Subject: Carousel autosampler for our chromatography benches

Hello,

We run contract testing laboratories and repair our own instruments. Our liquid chromatographs stand idle at night because nobody is there to change samples. We want a benchtop carousel autosampler that feeds them unattended, and would take about 300 a year. It should be a middle-priced instrument. Wearing parts should be standard goods that our technicians can change with hand tools.

It has to hold 64 of our vials: glass, 8 mm across, 35 mm long, 5.9 mm bore, 0.7 mL. Their polyethylene caps can be pierced, and slide in the bore; moving one against the 7 bar of the sample line takes up to 80 N. Going to any vial, emptying it and withdrawing should take 30 s at most. Staff must be able to prepare half the next load while a run goes on. After a power cut the machine must know which vial is where, and staff must be able to free a vial that is being sampled.

The space is 280 mm wide, 470 deep and 430 high, without plugs. One person carries it, so 13 kg at most. There is no compressed gas on the benches. Solvents get spilt, and must stay out of the electrics. Where a hand can be caught, our safety rules allow 150 N.

It is worked from its own front or by the chromatograph. The injection valve is ours: it takes 1/16 inch tube in a 10-32 coned port, and its control plug has 12 poles in three rows at 6.35 mm pitch. The other leads are a 25-pole D-sub serial lead, a 3-pole accessory plug of the same pitch, and six wires for screw terminals. Our sites have 100, 120, 220 or 240 V through a standard C13 appliance lead, and each bench can spare 55 W.

Regards,
Instrument services

---

## What the vial asks for

The bore's area is 27.3 mm², so 7 bar needs 19 N. The rest of the 80 N is cap friction. Emptying the vial means moving the cap about 26 mm.

| Way to draw the sample | Verdict |
|---|---|
| Gas pressure | No gas on the benches |
| Syringe pump and valve | More seals to service, and a wash between samples |
| Cap driven down as a piston | Chosen: one vertical axis does it all |

A side-port needle pierces the cap. A 3.2 mm sleeve round it then pushes the cap down, and the liquid leaves through the needle. The needle's port starts 1.4 mm below the sleeve, so the buyer must confirm that the cap is thinner there. The sleeve travels 11 mm to the cap and 26.5 mm with it, which displaces 26.5 × 27.3 = 720 µL. The hard stops allow 39 mm.

## Sixty-four vials in 280 mm

Two rings of 32 would make a smaller table, but need a radial motion as well. One ring of 64 on a 191 mm circle has a pitch of 9.37 mm. With 8.1 mm holes, 1.27 mm of wall remains between them. The platter is 222 mm across and the housing 248 mm wide, so one ring fits and the needle stays on one line.

A one-piece ring would be trapped under the needle head. Four racks of 16 lift off two pins each, and two spare racks hold half the next load. The raised foot clears the vials by 4.8 mm and the pins are 8.3 mm high, so a loaded rack is first turned to the front.

## Finding a station, also after a power cut

A 1.8° stepper on the spindle gives 200 / 64 = 3.125 steps a station. A belt from 16 to 128 teeth makes it exactly 25. The motor's 0.26 N m becomes 2.1 N m of holding torque at the table, against 0.4 N m allowed for friction and acceleration.

Counting from a reference mark would lose the place if somebody turned the table with the power off. A disc under the pulley therefore carries six Gray-code tracks, which is 2⁶ = 64 positions, and a seventh track for the station's edge. Seven reflective sensors read it at power-on.

The spindle runs in 6000 and 6200 bearings. The whole drive plate slides ±1.5 mm to bring the vial circle under the needle.

## Eighty newtons at the edge of a thin table

On the spindle alone, 80 N at 95.5 mm is a moment of 7.6 N m. An acetal anvil stands 0.2 mm under the platter and takes the thrust into a ledge of the tower wall, the sheet that also carries the needle drive. The force loop stays short and misses the deck. At a stall, 138 N from the needle and 15 N from the vial's hold-down bend the ledge, 60 mm wide and 2 mm thick: 153 × 20.5 / (60 × 2² / 6) = 78 MPa where it meets the wall. That is under half the 160 MPa at which 5052-H32 yields.

## The needle axis and a hand beneath it

A belt or rack would let the needle drop without power. A 6.35 mm screw of 2.54 mm lead holds while its efficiency stays under one half; I assume 0.39, to be measured on run-in screws; nearer one half, a finer lead is needed. The drive sits behind the wall, away from solvent, so the needle is 42.5 mm ahead of the screw. The carriage's bushes are set 39 mm apart to carry that offset.

- Force at the nut, with friction 0.2: 80 × (1 + 2 × 0.2 × 42.5 / 39) = 115 N.
- Screw torque: 115 × 2.54 / (2π × 0.39) = 119 N mm. The motor should give about 150 at working speed.
- Stall: the driver is fixed at 0.62 A. At about 0.3 N m/A that is 180 N at the nut and 180 / 1.436 = 125 N at the needle, or an estimated 138 N with driver scatter.

The current is thus the force limit, and software can only lower it. A slotted wheel on the screw reports a stall. Without power, a screwdriver turns the motor's rear shaft through a plugged hole in the cover.

The needle would lift the vial as it withdraws. A sprung foot on two 6 mm rods holds the rim down. At this size eight standard flange bushes, all alike, serve the rods and the needle block; bushes made to drawing would miss the brief's wish for standard wearing parts. Its two springs give 20 N when raised and about 15 N on the rim. If the needle grips the cap harder, which has to be tested, they must be stronger.

## Keeping solvent out of the base

The deck and front apron are one bent sheet with sealed seams. A collar stands 4 mm above the deck round the spindle, under the platter. Wetted metal is 316 stainless and the transfer tube is PTFE.

Above the deck, gaps of 0.4 mm beside the cover and round the keys would lead solvent to the boards. A bead of polysulfide sealant closes the cover's sides and the control panel's edges; on a primer it also holds on the panel's PET overlay, where the deck's silicone wouldn't. It is slit to open the cover, and laid anew. A PET film on a 3 mm aluminium frame covers the keys, 0.2 mm clear of them, and a soft silicone cap, stretched over the switch's bezel, covers the rocker.

## Pieces at 300 a year

| Pieces | Material | Process | What it asks of the shape |
|---|---|---|---|
| Side plates, tower wall, rails, deck, cover | 5052-H32, 1.5 to 3 mm | Laser, brake where bent | Inner radius of one thickness |
| Rear and control panels, drive plate, needle bracket | 5052-H32, 2 to 3 mm | Laser, brake | Pressed or tapped threads |
| Plinth, hatch | DC01, 1.5 mm | Laser, brake for the plinth | Tool holes opposite the nuts |
| Platter | 6061-T6 | Laser, then faced | Flat on both sides |
| Hub, bearing housing, pulley | 6061-T6 | Turned | Bore (in the housing, the lower seat) cut in one chucking with the pilot, spigot or rim |
| Carriage, thrust block, motor plate | 6061-T6 | Milled | Bores from one side |
| Spindle, guide rods | 303 | Turned, ground | Plain journals |
| Guide block, foot, yoke; needle block | 303; 316 | Milled | Square outlines, holes square to the faces |
| Code disc, stall wheel, flag | 304 | Laser | Flat blanks, the flag bent |
| Stop sleeves, anvil | Acetal | Turned | Simple rounds |
| Racks, 1,800 a year | PP | Moulded, holes and ends milled | Cored walls, draft |
| Key caps, 4,800 a year | ABS | Moulded | 1° draft |

Moulds pay for the racks and caps because each machine uses several alike. The only other piece made in such numbers, the rack pin at 2,400 a year, is simply turned from 303 bar.

Motors, belt, bearings, bushes, screw and nut, coupling, needle, fittings, switches, transformer and inlet are bought. The lead screw's ends are machined to order, and the needle motor's rear shaft is slotted.

## Leads that don't move

Only the PTFE tube flexes. The main board stands on the rear panel above the sockets. Each kind of lead has its own number of poles, so only the plugs of the three optical switches can be swapped, and these and their headers are marked "home", "bottom" and "stall". The mains passes an inlet with a voltage card and fuse, a two-pole rocker and an 18 V transformer. All metal panels are earthed.

## Building and repairing it

1. Fit the transformer and supply board in the plinth, then set the welded housing on it.
2. Slide the finished table drive in from the front.
3. Hang the needle drive on its dowels from behind, then add the blocks, rods and foot.
4. Fit the rear panel, control panel, deck, platter and needle.
5. Close the cover, seal its sides and the control panel's edges, set the racks on their pins, check the stall force on a gauge and align the table with the needle in a gauge vial.

The belt and code reader are reached through a hatch underneath. The needle comes out at the front.

## Check against the brief

| Target | Verdict |
|---|---|
| 64 vials, half a load spare | Met in number: 4 × 16, and 2 × 16; the 8.1 mm holes leave an 8 mm vial only 0.1 mm, so the buyer must give its largest diameter |
| 280 × 470 × 430 mm | Met: 248 × 424 × 384, over the terminal strip; the hood must fit into what is left |
| 13 kg | Met by estimate: 11 kg, which leaves 2 kg for the hood |
| 30 s | 7.5 s down, 7.5 s up at 5 mm/s, 8 s for a full turn at 45°/s: 23 s before acceleration; to be tested |
| 80 N | 119 of about 150 N mm used; to be tested |
| 7 bar | Ports to be leak-tested |
| 150 N at a hand | 125 N on the needle's line, 138 N with scatter, and 198 / (1 + 0.4 × 35 / 39) = 146 N at the needle block's rear edge, by estimate; under the needle the foot's springs add up to 20 N, which is too much with scatter, so each machine is gauged and set to 125 N; with the springs that leaves 5 N, too little for bushes that run in, so the current must come down further. The table presses with 2.1 / 0.0765 = 27 N at the racks |
| Position after a power cut | Missed for exchanged racks: the table's angle is read, but the machine can't see whether racks were exchanged, so a battery-kept memory must note if the hood asked for below was opened without power, and staff must then confirm the racks at the keys |
| Vial freed without power | By screwdriver; to be tested with the hood's latch |
| Mains voltages | Met by the selector card, with a 0.25 A fuse from 220 V |
| 55 W | 24 V × 1.5 A = 36 W before losses; to be measured |
| Spills | Seams, collar, the anvil's grommet, the keys' film and the rocker's cap to be tested with the benches' solvents, and the keys for their feel through the film; acetonitrile attacks the acrylic display window, which must become glass, and the 45 mm slot in the head floor needs a shield against spray |
| Valve and other leads | Met in form: 10-32 fitting, 12 and 3 poles at 6.35 mm, 25-pole D-sub, six terminals; the buyer must give pin-outs and signal levels |
| Worked from the front or by the chromatograph | Keys and serial line are there; the controller's software has still to be shown |
| Standard wearing parts | Partly met: belt, needle, bearings and bushes are standard; the lead screw's ends are made to drawing, and whether the screw may stay special is a question to the buyer; changing the pressed bushes with hand tools has to be tried |
| Middle price | Not costed; to be priced before release |

Weak spots, all still open:

- The gap under the needle is open, so a finger's safety there is missed. The force limit doesn't stop the point from piercing a finger. A clear hinged hood must cover the table, with a switch that cuts the needle motor's current directly; racks can then be changed only between samples. Its hinge, latch, switch and memory have still to be worked out in the space that is left. The model below doesn't have the hood yet, and its release waits for it.
- With a blocked outlet the vial can see 138 / 27.3 = 5 MPa, or 50 bar, less the cap's friction, until the stall is sensed. The hood must hold back splinters and spray, to be tested by bursting vials in it, and stay latched until the needle is up, because the screw keeps the pressure on. Once the needle has been wound up by hand, the latch must open without power too.
- Only 0.54 mm of wall stands beside the last hole of each rack. If trial racks split there, the hole must open to the end.
- The anvil's centre lies 5.5 mm outside the needle's line, so the thrust lands right on its edge. That can bend its M4 stud with 153 × 5.5 = 842 N mm, or 277 MPa at the 3.14 mm root, so the anvil must be seated on the ledge or the stud thickened.

design.py (build123d, millimetres) builds the pieces and their assembly, and ends with product, the parts list, where each made piece names the folder of its shop programs. Its other words: bodies: what moves as one, the first standing still; joins: how the copies of a body hold; joints: a tree, each at 0 in the pose drawn; after: joints that move first; holds_by: the pair that keeps a setting, or hand, or load; stops: copies that meet at the end of a range; couples: gears, screws, belts and cables; followers: pushed along until they touch; springs: their two ends; cables: drawn only; order: each copy with the way it comes from, and how far; show: about six seconds of the product at work; part_of: the larger machine; in_place: wound, tied or threaded where it sits; yearly: how many are made in a year; spec: the ratings, loads, sizes and flows of such a product; drives: what moves each axis; tools: tool points with their payload; unit: two parts of one bought reducer or screw. Part 1 of 4:

FILE: design.py
"""Carousel autosampler for liquid chromatography: 64 stations, piston-cap vials, two stepper axes."""

from math import asin, atan2, cos, degrees, hypot, radians, sin, tan

from build123d import *


# Housing
WIDTH, DEPTH, HEIGHT = 248, 419, 384
SIDE_T, SIDE_R = 3, 3
INSIDE = WIDTH / 2 - SIDE_T
SEAM, SEAL_BEAD = 0.4, 2
PANEL_HALF = INSIDE - SEAM
SIDE_FOOT, SIDE_DECK, SIDE_REAR = 28, 101, 330
THROAT, CHIN, PEAK = (246, 228.5), (151, 254), (182.5, HEIGHT)
LEAN = degrees(atan2(PEAK[0] - CHIN[0], PEAK[1] - CHIN[1]))
ROOF_FALL = degrees(atan2(HEIGHT - SIDE_REAR, DEPTH - PEAK[0]))
WALL_T, WALL_Y, FLOOR_LIP, FLOOR_FALL = 2, 249, (151.3, 254.4), 11
WALL_BACK = WALL_Y + WALL_T
SLOT_W, SLOT_Y, SLOT_Z = 45, 216, 233.5
HEAD_SCREW_X, HEAD_SCREW_BACK = 63.5, 17
WALL_SCREW_X, WALL_SCREW_Z = 9, 199
LEDGE_Z, LEDGE_Y, LEDGE_W = 91, 228.5, 60
DECK_T, DECK_Z, APRON_Y, BASE_Z = 2.5, 99, 5, 40
DECK_SCREW = (110.5, 218)
APRON_SCREW, APRON_RETURN = (80, 28), 35
RAIL_T, FRONT_RAIL_Y = 2, 18
RAIL_L, RAIL_TOP_W, RAIL_FOOT_W = 360, 20, 36
RAIL_SCREW_X, RAIL_SCREW_Y = 93, (-145, -40, 40, 145)
TOOL_HOLE, RAIL_TOOL_HOLE = 11, 8  # for the clinching tool, and the key of the drive plate's screws
POST, POST_FOOT, POST_GAP, COVER_PIN_L = 12, 44, 0.2, 6
COVER_T, COVER_DROP, COVER_LIP, COVER_Y, COVER_FOOT = 1.5, 3, 1.8, 416, 35
COVER_SCREW_X, COVER_SCREW_Z = INSIDE - POST / 2, (60.5, 190)
ROOF_SCREW_BACK, HEAD_RAIL, HEAD_RAIL_DROP = 18, (8, 30), 14
REAR_WINDOW, REAR_WINDOW_Z = (208, 86), 91
PLINTH_T, PLINTH_W, PLINTH_Y, PLINTH_RETURN = 1.5, 234, (36, 395), 32
FOOT_D, FOOT_H, FOOT_X, FOOT_Y = 20, 6, 95, (52, 380)
HATCH, HATCH_OPENING, HATCH_Y, HATCH_HOLES = (168, 216), (152, 192), 165, (120, 204)
PLINTH_FLOOR = FOOT_H + PLINTH_T

# Control panel: x across, u up the slope from the chin
PANEL_T, OVERLAY_T, PANEL_RECESS = 2, 0.25, 4.3
TAB_W, TAB_L = 24, 21
KEY_PITCH, KEYPAD, KEY, KEY_R, KEY_PROUD = 19.05, (56.9, 62.9), (11.5, 8), 2, 2.8
KEY_STEM, KEY_SOCKET, KEY_TRAVEL, KEY_SWITCH_H = 3.8, 2.9, 0.3, 7.3
KEY_FIT, KEY_WALL, KEY_LUGS = 0.05, 1.3, (14.5, 3, 1.1)
KEY_HOLE = (KEY[0] + 0.8, KEY[1] + 0.8, KEY_R + 0.4)
KEY_FRAME, KEY_FRAME_RIM, KEY_FRAME_T, KEY_SKIN_T = (84, 80), 4, 3, 0.125
KEYS = [(KEYPAD[0] + KEY_PITCH * (i - 1.5), KEYPAD[1] + KEY_PITCH * (j - 1.5)) for j in range(4) for i in range(4)]
DISPLAY, DISPLAY_AT = (63.5, 12.7), (-68.7, 102.3)
FILTER = (68, 17)
ROCKER_AT, ROCKER_BEZEL, ROCKER_SWING = (-84.3, 43.7), (20, 30), 26
ROCKER_CUT = (17.4, 27.4)
ROCKER_CAP_H, ROCKER_CAP_WALL, ROCKER_CAP_RIM = 10.5, 0.8, 3

# Rear panel, as (x, z)
REAR_T, REAR_Z = 3, (36, 318)
REAR_Y = COVER_Y - COVER_T
SERIAL_AT, SERIAL_SCREWS = (87.5, 91), 47
SERIAL_SHELL, SERIAL_CUT = (41.3, 10.7), (44.3, 13)  # D-sub size B: its rear shell, and the standard cut-out for mounting from outside
BLANK_AT, BLANK, BLANK_CUT = (69.5, 91), (12, 66), (7, 54)
STRIP_AT, STRIP_PITCH, STRIP_CUT = (53, 91), 9.5, (5, 54)
STRIP_SCREWS = 7 * STRIP_PITCH
SOCKET_PITCH, ACCESSORY_AT, VALVE_AT = 6.35, (15.5, 107), (-24.5, 107)
ACCESSORY_CUT, VALVE_CUT, ACCESSORY_LUGS, VALVE_LUGS = (8.4, 22.4), (27.4, 22.4), (2.8, 25.5), (31.5, 4)
RATING_AT, RATING, RATING_T = (-23, 72), (52, 27), 0.5
INLET_AT, INLET_CUT = (-82.5, 87), (28.4, 62.4)

# Turntable
TABLE_Y, STATIONS, VIAL_R, TABLE_POSE = 134, 64, 95.5, 79.5
STATION = 360 / STATIONS
PLATTER_D, PLATTER_T, PLATTER_Z, PLATTER_CHAMFER = 222, 3, 107, 0.4
RACK_H, RACK_GAP, RACK_TOP, RACK_OUT = 28.5, 0.2, (90, 101.3), 104
RACK_FOOT_H, RACK_FOOT_R, RACK_ROOT_R = 8.5, (76.5, 77.5), 88.5
VIAL_D, VIAL_L, VIAL_FLOOR = 7.8, 35, 1.5  # shell vial 8 x 35 with a piston cap
VIAL_HOLE = VIAL_D + 0.3
PIN_D, PIN_R, PIN_H, PIN_ANGLE, PIN_HOLE = 5, 83.5, 8.3, 22.5, 5.3
PIN_SEAT, DOWEL_HOLE, DOWEL_SEAT = 4, 3.05, 2.97
DISC_D, DISC_H, NOTCH_D, NOTCH_DEPTH, NOTCH_ANGLE = 73.5, 6, 10, 3.2, 4
DISC_THREAD, DISC_INSERT, DISC_SOCKET, DISC_STUD_L = 4, (5, 4), 5, 10
FLAT_SPARE, FLAT_SPARE_TURN = (-26.1, 145.5), -28.2
LEANING_SPARE, LEANING_SPARE_TURN = (27.4, 147.9, 145.8), (11.1, -19, 200.3)

# Table drive
MOTOR, MOTOR_HOLES, MOTOR_PILOT, MOTOR_SHAFT, MOTOR_SHAFT_L = 42.3, 31, 22, 5, 20  # NEMA 17
TABLE_MOTOR_L, TABLE_MOTOR_TURN, NEEDLE_MOTOR_L = 34, 45, 40
PLATE_T, PLATE_W, PLATE_Y, PLATE_RIM, PLATE_SLOT = 3, 200, (55, 278), 17, 3
PLATE_Z = BASE_Z + RAIL_T
PLATE_TOP = PLATE_Z + PLATE_T
SPINDLE_D, SPINDLE_Z, SPINDLE_FLAT, CROSS_PIN_Z = 10, (24, 106.5), 0.6, 89.5
LOWER_BEARING, UPPER_BEARING = (10, 26, 8, 15.1), (10, 30, 9, 16.4)  # 6000 and 6200
LOWER_BEARING_Z, UPPER_BEARING_Z = 43, 74
HOUSING_D, HOUSING_TOP, HOUSING_PILOT, HOUSING_FLANGE, HOUSING_PCD = 38, 87, 34, (60, 6), 49
HOUSING_BORE, WAVE_WASHER = 23, (25.6, 20.4, 1.2)  # the washer is 2.2 high when free
WASHER_SEAT = LOWER_BEARING_Z + LOWER_BEARING[2] + WAVE_WASHER[2]
CIRCLIP = (31.4, 25, 1.2)  # DIN 472 for a 30 bore
SLEEVE_D, SHOULDER_H, SHOULDER_RELIEF = 14, 2, (9.5, 1.5)
HUB_D, HUB_T, HUB_NECK, HUB_SPIGOT, HUB_PCD = 44, 9, 22, 16, 32
SHOULDER_Z = UPPER_BEARING_Z + UPPER_BEARING[2]
HUB_Z = SHOULDER_Z + SHOULDER_H
HUB_TOP = PLATTER_Z - PLATTER_T
COLLAR_BORE, COLLAR_D, COLLAR_FLANGE, COLLAR_H = 49, 53, 66, 4
ANVIL_D, ANVIL_Y, ANVIL_GAP, ANVIL_RISE, ANVIL_SLOT = 11, 235, 0.2, 1.5, (1.5, 1.3)
ANVIL_STUD_L, ANVIL_LOCK_L, ANVIL_ACCESS = 8, 5, 5.5
GROMMET_LIP, ANVIL_GROMMET, LEAD_GROMMET = 1.5, (ANVIL_D, 15, 18), (10, 14, 17)  # bore, hole in the sheet and outside
LEAD_GROMMET_X, LEAD_GROMMET_RUN = 76, 20  # oblong, so that the reader's plug passes
BELT_PITCH, BELT_W, BELT_T, BELT_Z, BELT_CENTRES, PITCH_LINE = 3, 6, 0.76, 27, 101, 0.38  # HTD 447-3M
PINION_TEETH, PULLEY_TEETH, GROOVE_W, GROOVE_DEPTH = 16, 128, 2, 1.25
PINION_R, PULLEY_R = (teeth * BELT_PITCH / radians(360) - PITCH_LINE for teeth in (PINION_TEETH, PULLEY_TEETH))
PULLEY_RIM, PULLEY_HUB, PULLEY_HUB_TOP, SET_SCREW_Z = (26, 34), 22, 41.5, 38
CODE_D, CODE_T, CODE_Z, CODE_BORE, CODE_PCD = 122, 0.5, 22.7, 20, 28
TRACK_R, TRACK_PITCH, TRACK_W, TRACKS, STATION_W = 26, 5, 3, 6, 4
*TRACK_RADII, STATION_R = (TRACK_R + track * TRACK_PITCH for track in range(TRACKS + 1))
PULLEY_BOSS = 2 * STATION_R - STATION_W  # backs the code disc out to its station track
PULLEY_END = CODE_Z - 0.1
TABLE_MOTOR_Y, BELT_SLACK, BELT_TAKE_UP = TABLE_Y + BELT_CENTRES, 6, 2

# Needle head
NEEDLE_Y, STROKE, STRIPPER_DROP = TABLE_Y + VIAL_R, 39, 6
ROD_D, ROD_X, CLIP_T = 6, 12.7, 0.7
SPRING_CLIP = (11, 5)  # DIN 6799
GUIDE_W, GUIDE_FRONT, GUIDE_Z, GUIDE_H, GUIDE_SLOT, GUIDE_RECESS = 43, 12.2, 158, 9.5, 3.5, (7.5, 6.5)
GUIDE_SCREW_X, GUIDE_DOWEL_X, GUIDE_SCREW_Z = 8, 16, GUIDE_Z + GUIDE_H / 2
DOWEL_D, DOWEL_L, DOWEL_PASS, GUIDE_DOWEL_DEPTH = 3, 10, 3.2, 7
BUSH_D, BUSH_FLANGE, BUSH_FLANGE_H, BUSH_L = 8, 12, 1, 7  # a standard flange bush, 8 long with its flange
BUSH_BORE, ACETAL_FIT = ROD_D + 0.05, 0.08
SHOE, SHOE_H, SHOE_GAP, NOSE, NOSE_H = (37, 16), 5.5, 0.2, (8.6, 13), 4
SHOE_Z = GUIDE_Z - SHOE_GAP - SHOE_H
ROD_L, SPRING_CLIP_Z = 166, 277.5
STOP_CLIP_Z = GUIDE_Z + GUIDE_H + BUSH_FLANGE_H + STRIPPER_DROP
BLOCK_W, BLOCK_FRONT, BLOCK_BACK, BLOCK_Z, BLOCK_H, TONGUE_W = 40, 11.8, 7.5, 215, 17.3, 10
TONGUE_Z, PORT_Z = GUIDE_Z + GUIDE_H + STROKE, 219.2
BLOCK_TOP = BLOCK_Z + BLOCK_H
YOKE, YOKE_H, YOKE_Z = (37.5, 18.5), 5.8, BLOCK_TOP + BUSH_FLANGE_H + CLIP_T
YOKE_PLAY = 0.3  # under the upper rings, so that they go in on the thickest yoke
YOKE_RING_Z = (YOKE_Z - CLIP_T, YOKE_Z + YOKE_H + YOKE_PLAY)
PORT_THREAD, PORT_PITCH, PORT_DRILL = 4.83, 0.794, 4.05  # 10-32 UNF coned port for 1/16 inch tube
PORT_DEPTH, PORT_CONE, PORT_PILOT, PORT_SEAT, PASSAGE = 6, 40, 1.7, 10.5, 0.8
PORT_THROAT = (2, 0.4)  # the cone ends in a short land of the cutter's size, round the ferrule's tip
CONE_L = (PORT_DRILL - PORT_THROAT[0]) / 2 / tan(radians(PORT_CONE / 2))
NEEDLE_D, NEEDLE_BORE, NEEDLE_TIP_Z, POINT_L = 1.59, 0.5, 150, 2
SIDE_PORT_D, SIDE_PORT_Z = 0.4, 152.9
PUSHER_D, PUSHER_BORE, PUSHER_Z = 3.2, 1.7, 154.5
CAP_TOUCH, CAP_TRAVEL = PUSHER_Z - PLATTER_Z - VIAL_FLOOR - VIAL_L, 26.5
NUT_AF, NUT_Z, NUT_HEAD, NUT_SOCKET = 5.56, 200.5, 4.3, 3.5  # 7/32 inch hexagon
FERRULE_D, FERRULE_BACK, FERRULE_BARREL = 3.7, 1, 1
CONE_START = PORT_DEPTH + (PORT_DRILL - FERRULE_D) / 2 / tan(radians(PORT_CONE / 2))
FERRULE_Z = TONGUE_Z + CONE_START - FERRULE_BARREL
NUT_L = FERRULE_Z - FERRULE_BACK - NUT_Z
FITTING_AF, FITTING_HEAD, FITTING_SHANK, FITTING_BARREL = 8, 8, 7.5, 2
LOOSE_FITTING, LOOSE_FITTING_TURN, LOOSE_FITTING_RISE = (-100.3, 30.9), 223.5, 8
PUSH_ROD_D, PUSH_STUB = 6, 6

# Needle drive
SCREW_Y, SCREW_D, SCREW_LEAD, SCREW_FOOT = 272, 6.35, 2.54, 168
JOURNAL, JOURNAL_RELIEF = 4, (3.7, 1)  # both ends are turned below the thread's root of 4.8
BRACKET_T, BRACKET_W, BRACKET_Y, BRACKET_Z, BRACKET_WINDOW = 3, 52, 290, (155, 302), (19, 244)
BRACKET_FACE = WALL_BACK + BRACKET_T
BRACKET_TAB, BRACKET_TAB_Y, TAB_SCREW_X, TAB_SCREW_Y = 44, 262, 37, (268, 284)
THRUST_BEARING = (JOURNAL, 16, 5, 8.5)  # 634, which wants an abutment of 6.4 or more
THRUST_W, THRUST_H, THRUST_LIP, RETAINER_T, RETAINER_SCREWS = 39, 16, 12, 2, 28
THRUST_Z = WALL_SCREW_Z - THRUST_H / 2
THRUST_COLLAR_Z, THRUST_COLLAR_L = THRUST_Z + 2 * THRUST_BEARING[2], 3
UNIT_BACK, STRIP_T, STRIP_W, STRIP_SCREW_X = 301, 3, 32, 10
SHAFT_D, SHAFT_X, SHAFT_L, SHAFT_BUSH = 6, 15, 118, (8, 10)
SHAFT_SEAT = SHAFT_D - 0.03  # as tight as the block bears; the shafts are also shut in between the retainer and the motor
CARRIAGE_W, CARRIAGE_Y, CARRIAGE_Z, CARRIAGE_H = 43, (255.5, 287), 248, 49
CARRIAGE_TOP = CARRIAGE_Z + CARRIAGE_H
ARM_W, ARM_H, ARM_ROOT_R, COUPLING_ROOM, KEY_NOTCH, NUT_RECESS = 13, 10, 6.5, (18, 23), (8, 21), (16, 6.5)
LEAD_NUT_Z = CARRIAGE_Z + NUT_RECESS[1]
ARM_Z = CARRIAGE_TOP - ARM_H
LEAD_NUT, LEAD_NUT_FLANGE, LEAD_NUT_FLATS, LEAD_NUT_SCREWS = (12, 14), (25.4, 3.5), 14, 19.05
TOP_T, TOP_Z, TOP_FRONT = 8, BRACKET_Z[1], 8.5
MOTOR_Z = TOP_Z + TOP_T
COUPLING, COUPLING_GRIP, COUPLING_RELIEF, SHAFT_FLAT = (16, 20), 6.5, 6.5, 0.5  # each shaft enters by the grip, and the beams' 7 between them stay free
COUPLING_HUBS = [(3, JOURNAL), (COUPLING[1] - 3, MOTOR_SHAFT)]  # the set screw's height, and the bore
COUPLING_Z = MOTOR_Z - MOTOR_SHAFT_L + COUPLING_GRIP - COUPLING[1]
RELEASE_SLOT, RELEASE_PROUD, RELEASE_PLUG = (1, 1.5), 2, (0, 10, 13)  # without power, a screwdriver winds the needle up through the cover
WHEEL_D, WHEEL_T, WHEEL_Z, WHEEL_SLOTS, SPACER_D = 34, 1, 175.5, 20, 8
SENSOR_HOLES, SENSOR_H, SENSOR_EAR, PLUG_SLOT = 19, 10.8, 2.5, (14, 6.5)
HOME_Z = CARRIAGE_Z + 20
FLAG_T, FLAG_H, FLAG_REACH, FLAG_SCREW_X, FLAG_SCREWS = 0.8, 15, 9.5, 9.5, 8
HOME_LEAD, BOTTOM_LEAD = 1.5, 0.5  # how far before each end of the working stroke the flag's edge cuts the beam
SPRING_D, SPRING_WIRE, SPRING_COILS, SPRING_FREE = 8.4, 0.7, 9, 42
SPRING_L = TOP_Z - BUSH_FLANGE_H - SPRING_CLIP_Z - CLIP_T

# Boards and supply: outline, mounting holes, and sockets as name: (poles, x, y, turn)
BOARD_T, SOCKET_H, CONTACT_Z, PLUG_TOP, RIBBON_TOP = 1.6, 7, 2, 9.8, 13
MAIN_BOARD, MAIN_Z, MAIN_STANDOFF = (190, 130), 225, 10
MAIN_HOLES = [(x, y) for x in (-87, -28, 28, 87) for y in (-57, 57)] + [(-87, 0), (87, 0)]
MAIN_SOCKETS = {  # each kind of lead has its own number of poles; those from the machine end along the board's upper part
    "valve": (6, -46, -55, 0), "accessory": (3, -12, -55, 0), "signals": (9, 56, -55, 0), "power": (8, -86, 30, 90), "reader": (10, 86, 30, 90),
    "panel": (16, -66, 54, 0), "table motor": (5, -41.5, 55, 0), "needle motor": (7, -12, 55, 0), "home": (4, 10, 55, 0), "bottom": (4, 48, 55, 0), "stall": (4, 68, 55, 0)}
SUPPLY_BOARD, SUPPLY_AT, SUPPLY_STANDOFF = (66, 86), (47, 332), 8
SUPPLY_HOLES = [(x, y) for x in (-28, 28) for y in (-38, 38)]
SUPPLY_SOCKETS = {"transformer": (2, -14, -36, 0), "output": (8, -8, 36, 0)}
READER_BOARD, READER_STANDOFF = [(20, -60), (44, -60), (84, -20), (84, 24), (20, 24)], 25
READER_HOLES = [(66, -19), (66, 19), (36, -55)]
READER_SOCKETS = {"reader": (10, 77, 0, 90)}
PANEL_BOARD, PANEL_STANDOFF = [(-115, 88), (14, 88), (14, 20), (100, 20), (100, 116), (-115, 116)], 8
PANEL_HOLES = [(KEYPAD[0] + i * KEY_PITCH, KEYPAD[1] + j * KEY_PITCH) for i in (-1, 1) for j in (-1, 1)] + [(x, DISPLAY_AT[1]) for x in (-110, -27, 21)]
PANEL_SOCKET = (-3, DISPLAY_AT[1])
TRANSFORMER_AT, TRANSFORMER, TRANSFORMER_HOLES = (-40, 332), (78, 36, 65), (64, 54)
EARTH_AT, BOND_AT, REAR_EARTH_AT, PANEL_EARTH_AT, RING_T, RING_REACH = (0, 380), (-20, 287), (-55, 146), (-60, 72), 0.8, 15
CLIP_STAND, CLIP_BORE = 7, 7.6
BLADE, BLADE_PITCH, BARRIER = (4.8, 0.8, 6), (10, 8), (1, 8)  # 5.2 of air and creepage between blades at the least, for 250 V
BLADE_CAVITY, BLADE_PLUG_L = (9, 7), 12  # a receptacle of 5.7 x 2.3 with its walls
INLET_PLUGS = {4: 22, 5: 0, 1: -22}  # blades, and their height on the inlet's back: rocker, transformer, earth
MAINS_CLIPS, READER_CLIPS = [(335, 165), (335, 235), (275, 290)], [(225, 72), (335, 140)]
KEY_H = KEY_PROUD + OVERLAY_T + PANEL_STANDOFF - KEY_SWITCH_H + KEY_SOCKET

# Fasteners: clearance holes, coarse pitches, and the holes and heads of the standard parts
CLEAR = {3: 3.4, 4: 4.5, 5: 5.5}
PITCH = {3: 0.5, 4: 0.7, 5: 0.8, 6: 1}
CLINCH = {3: (4.2, 6.3, 1.5), 4: (5.4, 7.9, 2)}
STANDOFF_D, COUNTERSINK, LEAD_IN = 4.2, 6.72, 0.3
UP = (Align.CENTER, Align.CENTER, Align.MIN)
DOWN = (Align.CENTER, Align.CENTER, Align.MAX)


def along(point, angle, length):
    return point[0] + length * cos(radians(angle)), point[1] + length * sin(radians(angle))


def meet(a, angle_a, b, angle_b):
    """Where two lines cross, each given by a point and a direction."""
    run = ((b[0] - a[0]) * sin(radians(angle_b)) - (b[1] - a[1]) * cos(radians(angle_b))) / sin(radians(angle_b - angle_a))
    return along(a, angle_a, run)


def pair(x, *rest):
    return [(-x, *rest), (x, *rest)]


def ring_of(radius, count, start=0):
    return [along((0, 0), start + 360 * k / count, radius) for k in range(count)]


def slope(point, angle):
    """The plane through a point (y, z) that rises rearward by the angle."""
    return Plane((0, *point), x_dir=(1, 0, 0), z_dir=(0, -sin(radians(angle)), cos(radians(angle))))


def facing(point, way, x_dir=None):
    """A place whose z axis points that way."""
    return Plane(point, x_dir=x_dir, z_dir=way).location


FACE_RISE = 90 - LEAN
FACE_ORIGIN = along(CHIN, -LEAN, PANEL_RECESS)
PANEL_ORIGIN = along(FACE_ORIGIN, -LEAN, OVERLAY_T)
FLOOR_TOP = along(FLOOR_LIP, 90 - FLOOR_FALL, WALL_T)
ROOF_LIP = meet(along(PEAK, -90 - ROOF_FALL, COVER_DROP), -ROOF_FALL, along(CHIN, -LEAN, COVER_LIP), FACE_RISE)
ROOF_UNDER = along(ROOF_LIP, -90 - ROOF_FALL, COVER_T)
PANEL_FOOT = meet(PANEL_ORIGIN, FACE_RISE, FLOOR_TOP, -FLOOR_FALL)
PANEL_HEAD = meet(PANEL_ORIGIN, FACE_RISE, ROOF_UNDER, -ROOF_FALL)
PANEL_U = [hypot(p[0] - PANEL_ORIGIN[0], p[1] - PANEL_ORIGIN[1]) + gap for p, gap in ((PANEL_FOOT, 0.3), (PANEL_HEAD, -0.3))]
FACE, FLOOR, ROOF = slope(FACE_ORIGIN, FACE_RISE), slope(FLOOR_LIP, -FLOOR_FALL), slope(ROOF_LIP, -ROOF_FALL)


def bent_section(line, thickness):
    """Section of a bent sheet, inner radii one thickness. The metal lies to the left of the line."""
    ways = [degrees(atan2(b[1] - a[1], b[0] - a[0])) for a, b in zip(line, line[1:])]
    back = [along(line[0], ways[0] + 90, thickness)]
    back += [meet(along(p, u + 90, thickness), u, along(p, v + 90, thickness), v) for p, u, v in zip(line[1:], ways, ways[1:])]
    back += [along(line[-1], ways[-1] + 90, thickness)]
    with BuildSketch() as section:
        Polygon(*line, *back[::-1], align=None)
        for front, rear, u, v in zip(line[1:], back[1:], ways, ways[1:]):
            outer, inner = (front, rear) if sin(radians(v - u)) > 0 else (rear, front)
            fillet(section.vertices().sort_by_distance(inner)[0], thickness)
            fillet(section.vertices().sort_by_distance(outer)[0], 2 * thickness)
    return section.sketch


def sector(inner_r, outer_r, start, span):
    with BuildSketch() as face:
        with BuildLine():
            outer, inner = (CenterArc((0, 0), r, start, span) for r in (outer_r, inner_r))
            Line(inner @ 0, outer @ 0)
            Line(inner @ 1, outer @ 1)
        make_face()
    return face.sketch


def turned(profile):
    """A body of revolution about z from its (radius, z) outline."""
    with BuildPart() as body:
        with BuildSketch(Plane.XZ):
            Polygon(*profile, align=None)
        revolve(axis=Axis.Z)
    return body.part


def tap_depths(d, grip, pitch=None):
    """Depth of the thread and of the drilled hole for a screw that enters by grip."""
    pitch = pitch or PITCH[d]
    return round(grip + 1.5 * pitch, 1), round(grip + 3.5 * pitch, 1)


def tapped(d, grip):
    """The room of a blind tapped hole, from z = 0 downward, with the drill's point."""
    thread, drilled = tap_depths(d, grip)
    core = (d - PITCH[d]) / 2
    return turned([(0, 0), (d / 2, 0), (d / 2, -thread), (core, -thread), (core, -drilled), (0, -drilled - 0.6 * core)])


def lead_in(d):
    """The chamfer at a bore's mouth, from z = 0 downward."""
    return turned([(0, 0), (d / 2 + LEAD_IN, 0), (d / 2 - 0.2, -LEAD_IN - 0.2), (0, -LEAD_IN - 0.2)])


def from_below(places):
    return [facing((*p, 0), (0, 0, -1)) for p in places]


def fluid_port():
    """The room of a coned port, from z = 0 downward: thread, cone and the tube's flat seat."""
    thread, throat, land = PORT_DEPTH - 1.5 * PORT_PITCH, PORT_THROAT[0] / 2, PORT_DEPTH + CONE_L + PORT_THROAT[1]
    return turned([(0, 0), (PORT_THREAD / 2, 0), (PORT_THREAD / 2, -thread), (PORT_DRILL / 2, -thread), (PORT_DRILL / 2, -PORT_DEPTH),
                   (throat, -PORT_DEPTH - CONE_L), (throat, -land), (PORT_PILOT / 2, -land), (PORT_PILOT / 2, -PORT_SEAT), (0, -PORT_SEAT)])


def countersunk():
    """The room of an M3 countersunk screw, from z = 0 downward."""
    r = CLEAR[3] / 2
    return turned([(0, 0), (COUNTERSINK / 2, 0), (r, r - COUNTERSINK / 2), (r, -4), (0, -4)])


# Housing. Its sheets have their origin on the bench, under the middle of the front edge.

def make_side_plate():
    with BuildPart() as plate:
        with BuildSketch(Plane.YZ) as outline:
            Polygon((0, SIDE_FOOT), (DEPTH, SIDE_FOOT), (DEPTH, SIDE_REAR), PEAK, CHIN, THROAT, (THROAT[0], SIDE_DECK), (0, SIDE_DECK), align=None)
            fillet(outline.vertices(), SIDE_R)
        extrude(amount=SIDE_T)
    return plate.part


def make_tower_wall():
    """Head floor, tower wall and the ledge for the anvil, in one sheet."""
    corner = meet(FLOOR_LIP, -FLOOR_FALL, (WALL_Y, 0), 90)
    with BuildPart() as wall:
        with BuildSketch(Plane.YZ):
            add(bent_section([FLOOR_LIP, corner, (WALL_Y, LEDGE_Z), (LEDGE_Y, LEDGE_Z)], WALL_T))
        extrude(amount=INSIDE, both=True)
        with Locations(*pair(LEDGE_W / 2 + INSIDE / 2, WALL_Y, DECK_Z - DECK_T + 0.5)):
            Box(INSIDE, 60, 20, align=DOWN, mode=Mode.SUBTRACT)
        with BuildSketch(FLOOR):
            with Locations((0, (SLOT_Y - FLOOR_LIP[0]) / cos(radians(FLOOR_FALL)))):
                Rectangle(SLOT_W, 50, align=(Align.CENTER, Align.MIN))
            with Locations(*pair(HEAD_SCREW_X, HEAD_SCREW_BACK)):
                Circle(CLEAR[4] / 2)
        extrude(amount=WALL_T + 0.5, mode=Mode.SUBTRACT)
        with Locations((0, WALL_Y, SLOT_Z)):
            Box(SLOT_W, 12, 10, align=UP, mode=Mode.SUBTRACT)
        with BuildSketch(Plane.XZ.offset(-WALL_BACK)):
            with Locations(*pair(WALL_SCREW_X, WALL_SCREW_Z), *pair(GUIDE_SCREW_X, GUIDE_SCREW_Z)):
                Circle(CLEAR[4] / 2)
            with Locations(*pair(GUIDE_DOWEL_X, GUIDE_SCREW_Z)):
                Circle(DOWEL_PASS / 2)
        extrude(amount=WALL_T, mode=Mode.SUBTRACT)
        with Locations((0, ANVIL_Y, LEDGE_Z)):
            Cylinder(2, WALL_T, align=DOWN, mode=Mode.SUBTRACT)
    return wall.part


def make_front_rail():
    with BuildPart() as rail:
        with BuildSketch(Plane.YZ):
            add(bent_section([(PLINTH_Y[0] - 0.5, BASE_Z), (FRONT_RAIL_Y, BASE_Z), (FRONT_RAIL_Y, SIDE_FOOT)], RAIL_T))
        extrude(amount=INSIDE, both=True)
        with Locations(*pair(*APRON_SCREW, BASE_Z)):
            Cylinder(CLEAR[3] / 2, RAIL_T, align=DOWN, mode=Mode.SUBTRACT)
    return rail.part


def make_head_rail():
    """Takes the push on the keys from the control panel's upper tabs, and carries the cover's front edge."""
    seat = along(ROOF_LIP, -90 - ROOF_FALL, COVER_T + PANEL_T)
    front, back = (along(seat, -ROOF_FALL, run) for run in HEAD_RAIL)
    with BuildPart() as rail:
        with BuildSketch(Plane.YZ):
            add(bent_section([along(back, -90 - ROOF_FALL, HEAD_RAIL_DROP), back, front], RAIL_T))
        extrude(amount=INSIDE, both=True)
        with BuildSketch(ROOF.offset(-COVER_T - PANEL_T)):
            with Locations(*pair(HEAD_SCREW_X, ROOF_SCREW_BACK)):
                Circle(CLINCH[3][0] / 2)
        extrude(amount=-RAIL_T, mode=Mode.SUBTRACT)
    return rail.part


def make_side_rail():
    top = DECK_Z - DECK_T
    with BuildPart() as rail:
        with BuildSketch(Plane.XZ):
            add(bent_section([(INSIDE - RAIL_FOOT_W, BASE_Z), (INSIDE, BASE_Z), (INSIDE, top), (INSIDE - RAIL_TOP_W, top)], RAIL_T))
        extrude(amount=RAIL_L / 2, both=True)
        with Locations((DECK_SCREW[0], 0, top)):
            Cylinder(CLINCH[3][0] / 2, RAIL_T, align=DOWN, mode=Mode.SUBTRACT)
        with BuildSketch(Plane.XY.offset(BASE_Z)):
            with Locations(*[(RAIL_SCREW_X, y) for y in RAIL_SCREW_Y]):
                SlotCenterToCenter(PLATE_SLOT, CLEAR[4], rotation=90)
            with Locations((DECK_SCREW[0], 0)):
                Circle(RAIL_TOOL_HOLE / 2)
        extrude(amount=RAIL_T, mode=Mode.SUBTRACT)
        with Locations((RAIL_SCREW_X, DECK_SCREW[1] - BOND_AT[1], BASE_Z)):  # takes the housing's earth stud in the left rail
            Cylinder(2, RAIL_T, align=UP, mode=Mode.SUBTRACT)
    return rail.part


REAR_SCREW_Z, POST_Y = (125, 300), REAR_Y - REAR_T - POST / 2
POST_TOP = meet(ROOF_UNDER, -ROOF_FALL, (POST_Y, 0), 90)[1] - POST_GAP
RELEASE_AT = (0, (SCREW_Y - ROOF_LIP[0]) / cos(radians(ROOF_FALL)))  # over the needle motor's shaft
COVER_PINS = pair(COVER_SCREW_X, (POST_Y - POST / 2 - ROOF_UNDER[0]) / cos(radians(ROOF_FALL)) - 2)


def make_rear_post():
    """Its top follows the roof, and carries the cover while its screws are out."""
    with BuildPart() as post:
        with Locations((0, 0, POST_FOOT)):
            Box(POST, POST, POST_TOP + POST - POST_FOOT, align=UP)
        split(bisect_by=slope((0, POST_TOP), -ROOF_FALL), keep=Keep.BOTTOM)
        with BuildSketch(Plane.XZ):
            for d, heights in ((4, COVER_SCREW_Z), (3, REAR_SCREW_Z)):
                with Locations(*[(0, z) for z in heights]):
                    Circle(d / 2)
        extrude(amount=POST / 2, both=True, mode=Mode.SUBTRACT)
    return post.part


def make_deck():
    with BuildPart() as deck:
        with BuildSketch(Plane.YZ):
            add(bent_section([(WALL_Y - SEAM, DECK_Z), (APRON_Y, DECK_Z), (APRON_Y, BASE_Z), (APRON_RETURN, BASE_Z)], DECK_T))
        extrude(amount=PANEL_HALF, both=True)
        with BuildSketch(Plane.XY.offset(DECK_Z)):
            with Locations((0, TABLE_Y)):
                Circle(COLLAR_D / 2 + 0.15)
            with Locations((0, ANVIL_Y)):
                Circle(ANVIL_GROMMET[1] / 2)
        extrude(amount=-DECK_T, mode=Mode.SUBTRACT)
        with Locations(*pair(*DECK_SCREW, DECK_Z)):
            add(countersunk(), mode=Mode.SUBTRACT)
        with Locations(*pair(*APRON_SCREW, BASE_Z)):
            Cylinder(CLINCH[3][0] / 2, DECK_T, align=UP, mode=Mode.SUBTRACT)
    return deck.part


def make_deck_seal():
    """Sealant in the seams round the deck: what is spilt runs off over the apron, and stays out of the base."""
    with BuildPart() as seal:
        with BuildSketch(Plane.YZ.offset(PANEL_HALF), Plane.YZ.offset(-INSIDE)):
            add(bent_section([(WALL_Y, DECK_Z), (APRON_Y, DECK_Z), (APRON_Y, BASE_Z + 2 * DECK_T)], DECK_T))
        extrude(amount=SEAM)
        with Locations((0, WALL_Y - SEAM / 2, DECK_Z)):
            Box(2 * INSIDE, SEAM, DECK_T, align=DOWN)
    return seal.part


def make_cover():
    """Two flush pins in its roof hook over the rear posts."""
    corner = meet(ROOF_LIP, -ROOF_FALL, (COVER_Y, 0), 90)
    with BuildPart() as cover:
        with BuildSketch(Plane.YZ):
            add(bent_section([(COVER_Y, COVER_FOOT), corner, ROOF_LIP], COVER_T))
        extrude(amount=PANEL_HALF, both=True)
        with BuildSketch(Plane.XZ.offset(-COVER_Y)):
            with Locations((0, REAR_WINDOW_Z)):
                RectangleRounded(*REAR_WINDOW, 3)
            with Locations(*[p for z in COVER_SCREW_Z for p in pair(COVER_SCREW_X, z)]):
                Circle(CLEAR[4] / 2)
        extrude(amount=COVER_T, mode=Mode.SUBTRACT)
        with BuildSketch(ROOF):
            with Locations(*pair(HEAD_SCREW_X, ROOF_SCREW_BACK)):
                Circle(CLEAR[3] / 2)
            with Locations(*COVER_PINS):
                Circle(1.5)
            with Locations(RELEASE_AT):
                Circle(RELEASE_PLUG[1] / 2)
        extrude(amount=-COVER_T, mode=Mode.SUBTRACT)
    return cover.part


def make_cover_seal():
    """Sealant beside the cover and round the control panel. It is slit before the cover comes off, and laid anew."""
    foot, head = meet(FACE_ORIGIN, FACE_RISE, FLOOR_TOP, -FLOOR_FALL), meet(FACE_ORIGIN, FACE_RISE, ROOF_UNDER, -ROOF_FALL)
    corner = meet(ROOF_LIP, -ROOF_FALL, (COVER_Y, 0), 90)
    with BuildPart() as seal:
        with BuildSketch(Plane.YZ):
            Polygon(foot, along(foot, 180 - FLOOR_FALL, SEAL_BEAD), along(head, 180 - ROOF_FALL, SEAL_BEAD), head, align=None)
        extrude(amount=INSIDE, both=True)
        with BuildSketch(FACE):
            with Locations((0, sum(PANEL_U) / 2)):
                Rectangle(2 * (INSIDE - SEAL_BEAD), PANEL_U[1] - PANEL_U[0] - 2 * SEAL_BEAD)
        extrude(amount=2 * SEAL_BEAD, both=True, mode=Mode.SUBTRACT)
        with BuildSketch(Plane.YZ.offset(PANEL_HALF), Plane.YZ.offset(-INSIDE)):
            add(bent_section([(COVER_Y, COVER_FOOT), corner, ROOF_LIP], COVER_T))
        extrude(amount=SEAM)
    return seal.part


TRANSFORMER_STUDS = [(TRANSFORMER_AT[0] + i * TRANSFORMER_HOLES[0] / 2, TRANSFORMER_AT[1] + j * TRANSFORMER_HOLES[1] / 2) for i in (-1, 1) for j in (-1, 1)]
SUPPLY_POSTS = [(SUPPLY_AT[0] + x, SUPPLY_AT[1] + y) for x, y in SUPPLY_HOLES]
FEET = [p for y in FOOT_Y for p in pair(FOOT_X, y)]
HATCH_SCREWS = [p for k in (-1, 1) for p in pair(HATCH_HOLES[0] / 2, HATCH_Y + k * HATCH_HOLES[1] / 2)]
RAIL_SCREWS = [p for y in RAIL_SCREW_Y for p in pair(RAIL_SCREW_X, DECK_SCREW[1] + y)]
PLATE_SCREWS, TAIL_SCREWS = RAIL_SCREWS[:6], RAIL_SCREWS[6:]


def make_plinth():
    """A pan with open corners; its side walls turn in to carry the housing. A hole lies opposite each nut and screw of floor and rim."""
    half, (front, rear), bend = PLINTH_W / 2, PLINTH_Y, 2 * PLINTH_T
    inner = half - PLINTH_RETURN
    with BuildPart() as plinth:
        with BuildSketch(Plane.XZ.offset(-(front + rear) / 2)):
            add(bent_section([(-inner, BASE_Z), (-half, BASE_Z), (-half, FOOT_H), (half, FOOT_H), (half, BASE_Z), (inner, BASE_Z)], PLINTH_T))
        extrude(amount=(rear - front) / 2 - bend - 0.5, both=True)
        with BuildSketch(Plane.YZ):
            add(bent_section([(front, BASE_Z), (front, FOOT_H), (rear, FOOT_H), (rear, BASE_Z)], PLINTH_T))
        extrude(amount=half - bend - 0.5, both=True)
        with BuildSketch(Plane.XZ.offset(-front), Plane.XZ.offset(PLINTH_T - rear)):
            with Locations((0, BASE_Z)):
                Rectangle(PLINTH_W, BASE_Z - FOOT_H - bend - 1, align=(Align.CENTER, Align.MAX))
        extrude(amount=-PLINTH_T)
        with BuildSketch(Plane.XY.offset(FOOT_H)):
            with Locations(*FEET, *HATCH_SCREWS, *SUPPLY_POSTS):
                Circle(STANDOFF_D / 2)
            with Locations(*TRANSFORMER_STUDS, EARTH_AT, BOND_AT):
                Circle(2)
            with Locations(*RAIL_SCREWS):
                Circle(TOOL_HOLE / 2)
            with Locations((0, HATCH_Y)):
                RectangleRounded(*HATCH_OPENING, 8)
        extrude(amount=PLINTH_T, mode=Mode.SUBTRACT)
        with BuildSketch(Plane.XY.offset(BASE_Z)):
            with Locations(*PLATE_SCREWS):
                SlotCenterToCenter(PLATE_SLOT, CLEAR[4], rotation=90)
            with Locations(*TAIL_SCREWS):
                Circle(CLINCH[4][0] / 2)
            with Locations(*FEET):
                Circle(TOOL_HOLE / 2)
        extrude(amount=-PLINTH_T, mode=Mode.SUBTRACT)
    return plinth.part


def make_hatch():
    """Opens the way from below to the belt, the table motor's screws and the code reader."""
    with BuildPart() as hatch:
        with BuildSketch():
            RectangleRounded(*HATCH, 8)
            with GridLocations(*HATCH_HOLES, 2, 2):
                Circle(CLEAR[3] / 2, mode=Mode.SUBTRACT)
        extrude(amount=PLINTH_T)
    return hatch.part


JACK_SCREWS, REAR_TAPS = ([(at[0], at[1] + k * span / 2) for k in (-1, 1)] for at, span in ((SERIAL_AT, SERIAL_SCREWS), (STRIP_AT, STRIP_SCREWS)))


def d_shape(length, width, radius=2.1):
    """The outline of a D-sub shell, so long over its corners."""
    with BuildSketch() as shape:
        Trapezoid(length + 2 * radius * (1 / tan(radians(40)) - 1), width, 80, rotation=90)
        fillet(shape.vertices(), radius)
    return shape.sketch


def make_rear_panel():
    with BuildPart() as panel:
        with BuildSketch(Plane.YZ):
            add(bent_section([(PLINTH_Y[1] + 1, REAR_Z[0]), (REAR_Y, REAR_Z[0]), (REAR_Y, REAR_Z[1])], REAR_T))
        extrude(amount=PANEL_HALF, both=True)
        with BuildSketch(Plane.XZ.offset(-REAR_Y)):
            for at, size in ((BLANK_AT, BLANK_CUT), (STRIP_AT, STRIP_CUT), (ACCESSORY_AT, ACCESSORY_CUT), (VALVE_AT, VALVE_CUT), (INLET_AT, INLET_CUT)):
                with Locations(at):
                    RectangleRounded(*size, 0.5)
            with Locations(SERIAL_AT):
                add(d_shape(*SERIAL_CUT), rotation=180)
                SlotCenterToCenter(SERIAL_SCREWS, 3.2, rotation=90)
            with Locations(*REAR_TAPS):
                Circle(1.5)
            with Locations(*[(x, MAIN_Z + y) for x, y in MAIN_HOLES]):
                Circle(STANDOFF_D / 2)
            with Locations(REAR_EARTH_AT):
                Circle(2)
            with Locations(*[p for z in COVER_SCREW_Z for p in pair(COVER_SCREW_X, z)]):
                Circle(CLEAR[4] / 2)
        extrude(amount=REAR_T, mode=Mode.SUBTRACT)
        with Locations(*[facing((x, REAR_Y, z), (0, 1, 0)) for h in REAR_SCREW_Z for x, z in pair(COVER_SCREW_X, h)]):
            add(countersunk(), mode=Mode.SUBTRACT)
    return panel.part


def make_flat(size, radius, thickness):
    with BuildPart() as flat:
        with BuildSketch():
            RectangleRounded(*size, radius)
        extrude(amount=thickness)
    return flat.part


def make_blanking_strip():
    return make_flat(BLANK, 1, OVERLAY_T)


def make_rating_plate():
    return make_flat(RATING, 2.5, RATING_T)


# Control panel

def panel_openings(play=0):
    with BuildSketch() as openings:
        with Locations(*KEYS):
            RectangleRounded(*KEY_HOLE)
        with Locations(ROCKER_AT):
            RectangleRounded(ROCKER_CUT[0] + play, ROCKER_CUT[1] + play, 0.5)
    return openings.sketch


def make_control_panel():
    """The face, with two tabs that stand on the head floor and two that lie between the head rail and the cover."""
    line = [along(PANEL_HEAD, -ROOF_FALL, TAB_L), PANEL_HEAD, PANEL_FOOT, along(PANEL_FOOT, -FLOOR_FALL, TAB_L)]
    front = FACE.offset(-OVERLAY_T)
    with BuildPart() as panel:
        with BuildSketch(front):
            with Locations((0, sum(PANEL_U) / 2)):
                Rectangle(2 * PANEL_HALF, PANEL_U[1] - PANEL_U[0])
            with Locations(*[p for u in PANEL_U for p in pair(HEAD_SCREW_X, u)]):
                Rectangle(TAB_W + 2 * PANEL_T, 6 * PANEL_T, mode=Mode.SUBTRACT)
        extrude(amount=-PANEL_T)
        with BuildSketch(Plane.YZ.offset(-HEAD_SCREW_X), Plane.YZ.offset(HEAD_SCREW_X)):
            add(bent_section(line, PANEL_T))
        extrude(amount=TAB_W / 2, both=True)
        with BuildSketch(front):
            add(panel_openings())
            with Locations(DISPLAY_AT):
                RectangleRounded(FILTER[0] + 0.6, FILTER[1] + 0.6, 1.3)
            with Locations(*PANEL_HOLES):
                Circle(STANDOFF_D / 2)
            with Locations(PANEL_EARTH_AT):
                Circle(2)
        extrude(amount=-PANEL_T, mode=Mode.SUBTRACT)
        with BuildSketch(FLOOR.offset(WALL_T)):
            with Locations(*pair(HEAD_SCREW_X, HEAD_SCREW_BACK)):
                Circle(CLINCH[4][0] / 2)
        extrude(amount=PANEL_T, mode=Mode.SUBTRACT)
        with BuildSketch(ROOF.offset(-COVER_T)):
            with Locations(*pair(HEAD_SCREW_X, ROOF_SCREW_BACK)):
                Circle(CLEAR[4] / 2)  # wide, to take up the welded housing's scatter
        extrude(amount=-PANEL_T, mode=Mode.SUBTRACT)
    return panel.part


def make_overlay():
    with BuildPart() as overlay:
        with BuildSketch():
            with Locations((0, sum(PANEL_U) / 2)):
                Rectangle(2 * PANEL_HALF - 0.4, PANEL_U[1] - PANEL_U[0])
            add(panel_openings(play=1.2), mode=Mode.SUBTRACT)
            with Locations(DISPLAY_AT):
                RectangleRounded(*DISPLAY, 2.5, mode=Mode.SUBTRACT)
        extrude(amount=-OVERLAY_T)
    return overlay.part


def make_display_window():
    return make_flat(FILTER, 1, PANEL_T)


def make_key_frame():
    """Holds the keys' film just clear of their caps."""
    with BuildPart() as frame:
        with BuildSketch():
            RectangleRounded(*KEY_FRAME, 4)
            RectangleRounded(*[side - 2 * KEY_FRAME_RIM for side in KEY_FRAME], 2, mode=Mode.SUBTRACT)
        extrude(amount=KEY_FRAME_T)
    return frame.part


def make_key_skin():
    """A film through which the keys are pressed; it keeps solvent out."""
    return make_flat(KEY_FRAME, 4, KEY_SKIN_T)


def make_rocker_cap():
    """A soft cap, clear of the rocker's swing, through which the rocker is pressed."""
    room = ROCKER_BEZEL  # drawn as stretched over the bezel, which holds it
    with BuildPart() as cap:
        for grow, height in ((ROCKER_CAP_RIM, ROCKER_CAP_WALL), (ROCKER_CAP_WALL, ROCKER_CAP_H)):
            with BuildSketch():
                RectangleRounded(*[side + 2 * grow for side in room], 1)
            extrude(amount=height)
        Box(*room, ROCKER_CAP_H - ROCKER_CAP_WALL, align=UP, mode=Mode.SUBTRACT)
    return cap.part


def make_key_cap():
    with BuildPart() as cap:
        with BuildSketch():
            RectangleRounded(*KEY, KEY_R)
        extrude(amount=KEY_H, taper=1)
        fillet(cap.edges().group_by(Axis.Z)[-1], 0.5)
        with BuildSketch():  # two lugs behind the panel keep the cap captive
            RectangleRounded(*KEY_LUGS[:2], 0.5)
        extrude(amount=KEY_LUGS[2], taper=1)
        Box(KEY_STEM - KEY_FIT, KEY_STEM - KEY_FIT, KEY_SOCKET, align=UP, mode=Mode.SUBTRACT)
        with BuildSketch():
            Circle(KEY_STEM / 2 - 0.3)
            with Locations(*pair(3.8, 0)):
                SlotOverall(5, 1.6, rotation=90)
        extrude(amount=KEY_H - KEY_WALL, taper=1, mode=Mode.SUBTRACT)
    return cap.part


# Turntable. The round pieces have their origin on the bench, under the spindle.

VIAL_ANGLES = [STATION * (k + 0.5) - 45 for k in range(STATIONS // 4)]
CORE_ANGLES = [a + STATION / 2 for a in VIAL_ANGLES[:-1]]
RACK_CORES = [(100, 3.4, 1.6, 24), (90.7, 2.6, 1.6, 15)]  # radius, the two diameters and the depth of the pins that core the wall
RACK_END_CORE, RACK_END_ANGLE = (101.2, 2.2, 1.4, 13), 43.5
RACK_POCKETS, RACK_POCKET_R, RACK_WALL = [(-43.5, -26), (-19, -0.7), (0.7, 19), (26, 43.5)], (78.8, 87.8), 2.2
VIALS = [along((0, 0), a, VIAL_R) for a in VIAL_ANGLES]

def make_rack(draft=0):
    """A quadrant about +x: a tall wall with sixteen vial holes, and a low foot that sits on two pins.
    Holes and ends leave the mould with draft, and are then cut parallel."""
    lean = tan(radians(draft))
    with BuildPart() as rack:
        with BuildSketch(Plane.XZ.rotated((0, 0, -50))) as section:
            Polygon((RACK_FOOT_R[0], 0), (RACK_OUT, 0), (RACK_TOP[1], RACK_H), (RACK_TOP[0], RACK_H), (RACK_ROOT_R, RACK_FOOT_H), (RACK_FOOT_R[1], RACK_FOOT_H), align=None)
            fillet(section.vertices().sort_by_distance((RACK_ROOT_R, RACK_FOOT_H))[0], 1.2)
            fillet([v for v in section.vertices() if v.Y > RACK_H - 1 or (v.Y > 1 and v.X < RACK_FOOT_R[1] + 1)], 0.5)
        revolve(axis=Axis.Z, revolution_arc=100)
        for side in (-1, 1):
            inward = Vector(sin(radians(45)), -side * cos(radians(45)), -lean)
            split(bisect_by=Plane((inward.X * RACK_GAP / 2, inward.Y * RACK_GAP / 2, RACK_H), z_dir=inward))
        with Locations(*VIALS):
            add(turned([(0, VIAL_FLOOR), (VIAL_HOLE / 2 - lean * (RACK_H - VIAL_FLOOR), VIAL_FLOOR), (VIAL_HOLE / 2, RACK_H), (0, RACK_H)]), mode=Mode.SUBTRACT)
        with Locations(*[along((0, 0), a, PIN_R) for a in (-PIN_ANGLE, PIN_ANGLE)]):
            Cone(PIN_HOLE / 2 + 0.08, PIN_HOLE / 2, RACK_FOOT_H, align=UP, mode=Mode.SUBTRACT)
            Cone(PIN_HOLE / 2 + 0.7, PIN_HOLE / 2, 0.7, align=UP, mode=Mode.SUBTRACT)
        for radius, root, tip, depth in RACK_CORES:
            with Locations(*[along((0, 0), a, radius) for a in CORE_ANGLES]):
                Cone(root / 2, tip / 2, depth, align=UP, mode=Mode.SUBTRACT)
        with Locations(*[along((0, 0), a, RACK_END_CORE[0]) for a in (-RACK_END_ANGLE, RACK_END_ANGLE)]):
            Cone(RACK_END_CORE[1] / 2, RACK_END_CORE[2] / 2, RACK_END_CORE[3], align=UP, mode=Mode.SUBTRACT)
        with BuildSketch():
            add([sector(*RACK_POCKET_R, start, end - start) for start, end in RACK_POCKETS])
        extrude(amount=RACK_FOOT_H - RACK_WALL, taper=3, mode=Mode.SUBTRACT)
    return rack.part


RACK_PINS = ring_of(PIN_R, 8, PIN_ANGLE)
HUB_SCREWS, HUB_DOWEL = ring_of(HUB_PCD / 2, 3), along((0, 0), 180, HUB_PCD / 2)
ANVIL_HOLE = along((0, 0), 45, ANVIL_Y - TABLE_Y)


def make_platter():
    """Turned flat on both faces. The anvil is set through a hole that a rack covers."""
    with BuildPart() as platter:
        with BuildSketch():
            Circle(PLATTER_D / 2)
            Circle(HUB_SPIGOT / 2, mode=Mode.SUBTRACT)
            with Locations(*RACK_PINS):
                Circle(PIN_SEAT / 2, mode=Mode.SUBTRACT)
            with Locations(HUB_DOWEL):
                Circle(DOWEL_HOLE / 2, mode=Mode.SUBTRACT)
            with Locations(ANVIL_HOLE):
                Circle(ANVIL_ACCESS / 2, mode=Mode.SUBTRACT)
        extrude(amount=-PLATTER_T)
        chamfer([e for e in platter.edges().group_by(Axis.Z)[-1] if e.radius > PIN_R], PLATTER_CHAMFER)
        with Locations(*HUB_SCREWS):
            add(countersunk(), mode=Mode.SUBTRACT)
    return platter.part


PIN_PROFILE = [(0, 0.2 - PLATTER_T), (PIN_SEAT / 2 - 0.29, 0.2 - PLATTER_T), (PIN_SEAT / 2 + 0.03, 0.8 - PLATTER_T), (PIN_SEAT / 2 + 0.03, 0),
               (PIN_D / 2, 0), (PIN_D / 2, PIN_H - 0.8), (PIN_D / 2 - 0.5, PIN_H), (0, PIN_H)]


def make_rack_pin():
    """Its seat is knurled and pressed into the platter."""
    return turned(PIN_PROFILE)


def make_centre_disc():
    """Screws onto the spindle's stud by a brass insert and covers the platter's screws; a pin spanner takes the notches."""
    with BuildPart() as disc:
        add(turned([(0, 0), (DISC_D / 2, 0), (DISC_D / 2, DISC_H - 0.4), (DISC_D / 2 - 0.4, DISC_H), (0, DISC_H)]))
        Cylinder(DISC_INSERT[0] / 2, DISC_SOCKET, align=UP, mode=Mode.SUBTRACT)
        with Locations(*pair(DISC_D / 2 - NOTCH_DEPTH + NOTCH_D / 2, 0)):
            Cylinder(NOTCH_D / 2, DISC_H, align=UP, mode=Mode.SUBTRACT)
    return disc.part


SPINDLE_FIT, END_SCREW_GRIP, SPINDLE_FLAT_Z = 0.005, 7.1, (34, 42)
STUD_GRIP = DISC_STUD_L - DISC_INSERT[1] - PLATTER_Z + SPINDLE_Z[1]
RELIEF_Z = (SHOULDER_Z - SHOULDER_RELIEF[1], HUB_Z)


def make_spindle():
    """Its shoulder takes the end screw's pull from below and carries the hub; the cross pin only drives."""
    r, (low, high) = SPINDLE_D / 2 - SPINDLE_FIT, SPINDLE_Z
    with BuildPart() as spindle:
        add(turned([(0, low), (r - 0.5, low), (r, low + 0.5), (r, high - 0.5), (r - 0.5, high), (0, high)]))
        with Locations((0, 0, SHOULDER_Z)):
            Cylinder(SLEEVE_D / 2, SHOULDER_H, align=UP)
        with Locations(*[(0, 0, z) for z in RELIEF_Z]):
            add(make_tube(SLEEVE_D, *SHOULDER_RELIEF), mode=Mode.SUBTRACT)
        with Locations((0, 0, high)):
            add(tapped(DISC_THREAD, STUD_GRIP), mode=Mode.SUBTRACT)
        with Locations(facing((0, 0, low), (0, 0, -1))):
            add(tapped(5, END_SCREW_GRIP), mode=Mode.SUBTRACT)
        with Locations((SPINDLE_D / 2 - SPINDLE_FLAT, 0, SPINDLE_FLAT_Z[0])):
            Box(2, SPINDLE_D, SPINDLE_FLAT_Z[1] - SPINDLE_FLAT_Z[0], align=(Align.MIN, Align.CENTER, Align.MIN), mode=Mode.SUBTRACT)
        with Locations((0, 0, CROSS_PIN_Z)):
            Cylinder(1.5, SPINDLE_D + 2, rotation=(0, 90, 0), mode=Mode.SUBTRACT)
    return spindle.part


HUB_PROFILE = [(HUB_NECK / 2 - 0.5, HUB_Z), (HUB_NECK / 2, HUB_Z + 0.5), (HUB_NECK / 2, HUB_TOP - HUB_T), (HUB_D / 2, HUB_TOP - HUB_T),
               (HUB_D / 2, HUB_TOP), (HUB_SPIGOT / 2 - 0.02, HUB_TOP), (HUB_SPIGOT / 2 - 0.02, PLATTER_Z - 0.7), (HUB_SPIGOT / 2 - 0.52, PLATTER_Z - 0.2)]


def bore_of(d, low, high, lead=0.4):
    """The (radius, z) outline of a through bore with a lead-in at each end, from the top down."""
    return [(d / 2 + lead, high), (d / 2, high - lead), (d / 2, low + lead), (d / 2 + lead, low)]


def make_hub():
    with BuildPart() as hub:
        add(turned(HUB_PROFILE + bore_of(SPINDLE_D, HUB_Z, PLATTER_Z - 0.2)))
        with Locations(*[(*p, HUB_TOP) for p in HUB_SCREWS]):
            Cylinder(1.5, HUB_T, align=DOWN, mode=Mode.SUBTRACT)
        with Locations((*HUB_DOWEL, HUB_TOP)):
            Cylinder(DOWEL_SEAT / 2, HUB_T, align=DOWN, mode=Mode.SUBTRACT)
        with Locations((0, 0, CROSS_PIN_Z)):
            Cylinder(1.5, HUB_NECK + 2, rotation=(0, 90, 0), mode=Mode.SUBTRACT)
    return hub.part


HOUSING_LOW, FLANGE_TOP = PLATE_Z + 0.2, PLATE_TOP + HOUSING_FLANGE[1]
HOUSING_SCREWS = ring_of(HOUSING_PCD / 2, 4, 45)
HOUSING_PROFILE = [(HOUSING_PILOT / 2 - 0.5, HOUSING_LOW), (HOUSING_PILOT / 2, HOUSING_LOW + 0.5), (HOUSING_PILOT / 2, PLATE_TOP), (HOUSING_FLANGE[0] / 2, PLATE_TOP),
                   (HOUSING_FLANGE[0] / 2, FLANGE_TOP), (HOUSING_D / 2, FLANGE_TOP), (HOUSING_D / 2, HOUSING_TOP - 0.5), (HOUSING_D / 2 - 0.5, HOUSING_TOP)]


UPPER_SEAT = [(UPPER_BEARING[1] / 2 + 0.5, HOUSING_TOP), (UPPER_BEARING[1] / 2, HOUSING_TOP - 0.5), (UPPER_BEARING[1] / 2, UPPER_BEARING_Z), (HOUSING_BORE / 2, UPPER_BEARING_Z)]
LOWER_SEAT = [(LOWER_BEARING[1] / 2 + 0.5, HOUSING_LOW), (LOWER_BEARING[1] / 2, HOUSING_LOW + 0.5), (LOWER_BEARING[1] / 2, WASHER_SEAT), (HOUSING_BORE / 2, WASHER_SEAT)]
CIRCLIP_GROOVE = CIRCLIP[2] + 0.1


def make_bearing_housing():
    """Both seats are H7. The upper bearing is fixed between a shoulder and a circlip; the lower one slides, and a wave washer preloads the pair."""
    with BuildPart() as housing:
        add(turned(HOUSING_PROFILE + UPPER_SEAT + LOWER_SEAT[::-1]))
        with Locations((0, 0, SHOULDER_Z)):
            Cylinder(CIRCLIP[0] / 2, CIRCLIP_GROOVE, align=UP, mode=Mode.SUBTRACT)
        with Locations(*[(*p, PLATE_TOP) for p in HOUSING_SCREWS]):
            Cylinder(CLEAR[4] / 2, HOUSING_FLANGE[1], align=UP, mode=Mode.SUBTRACT)
    return housing.part
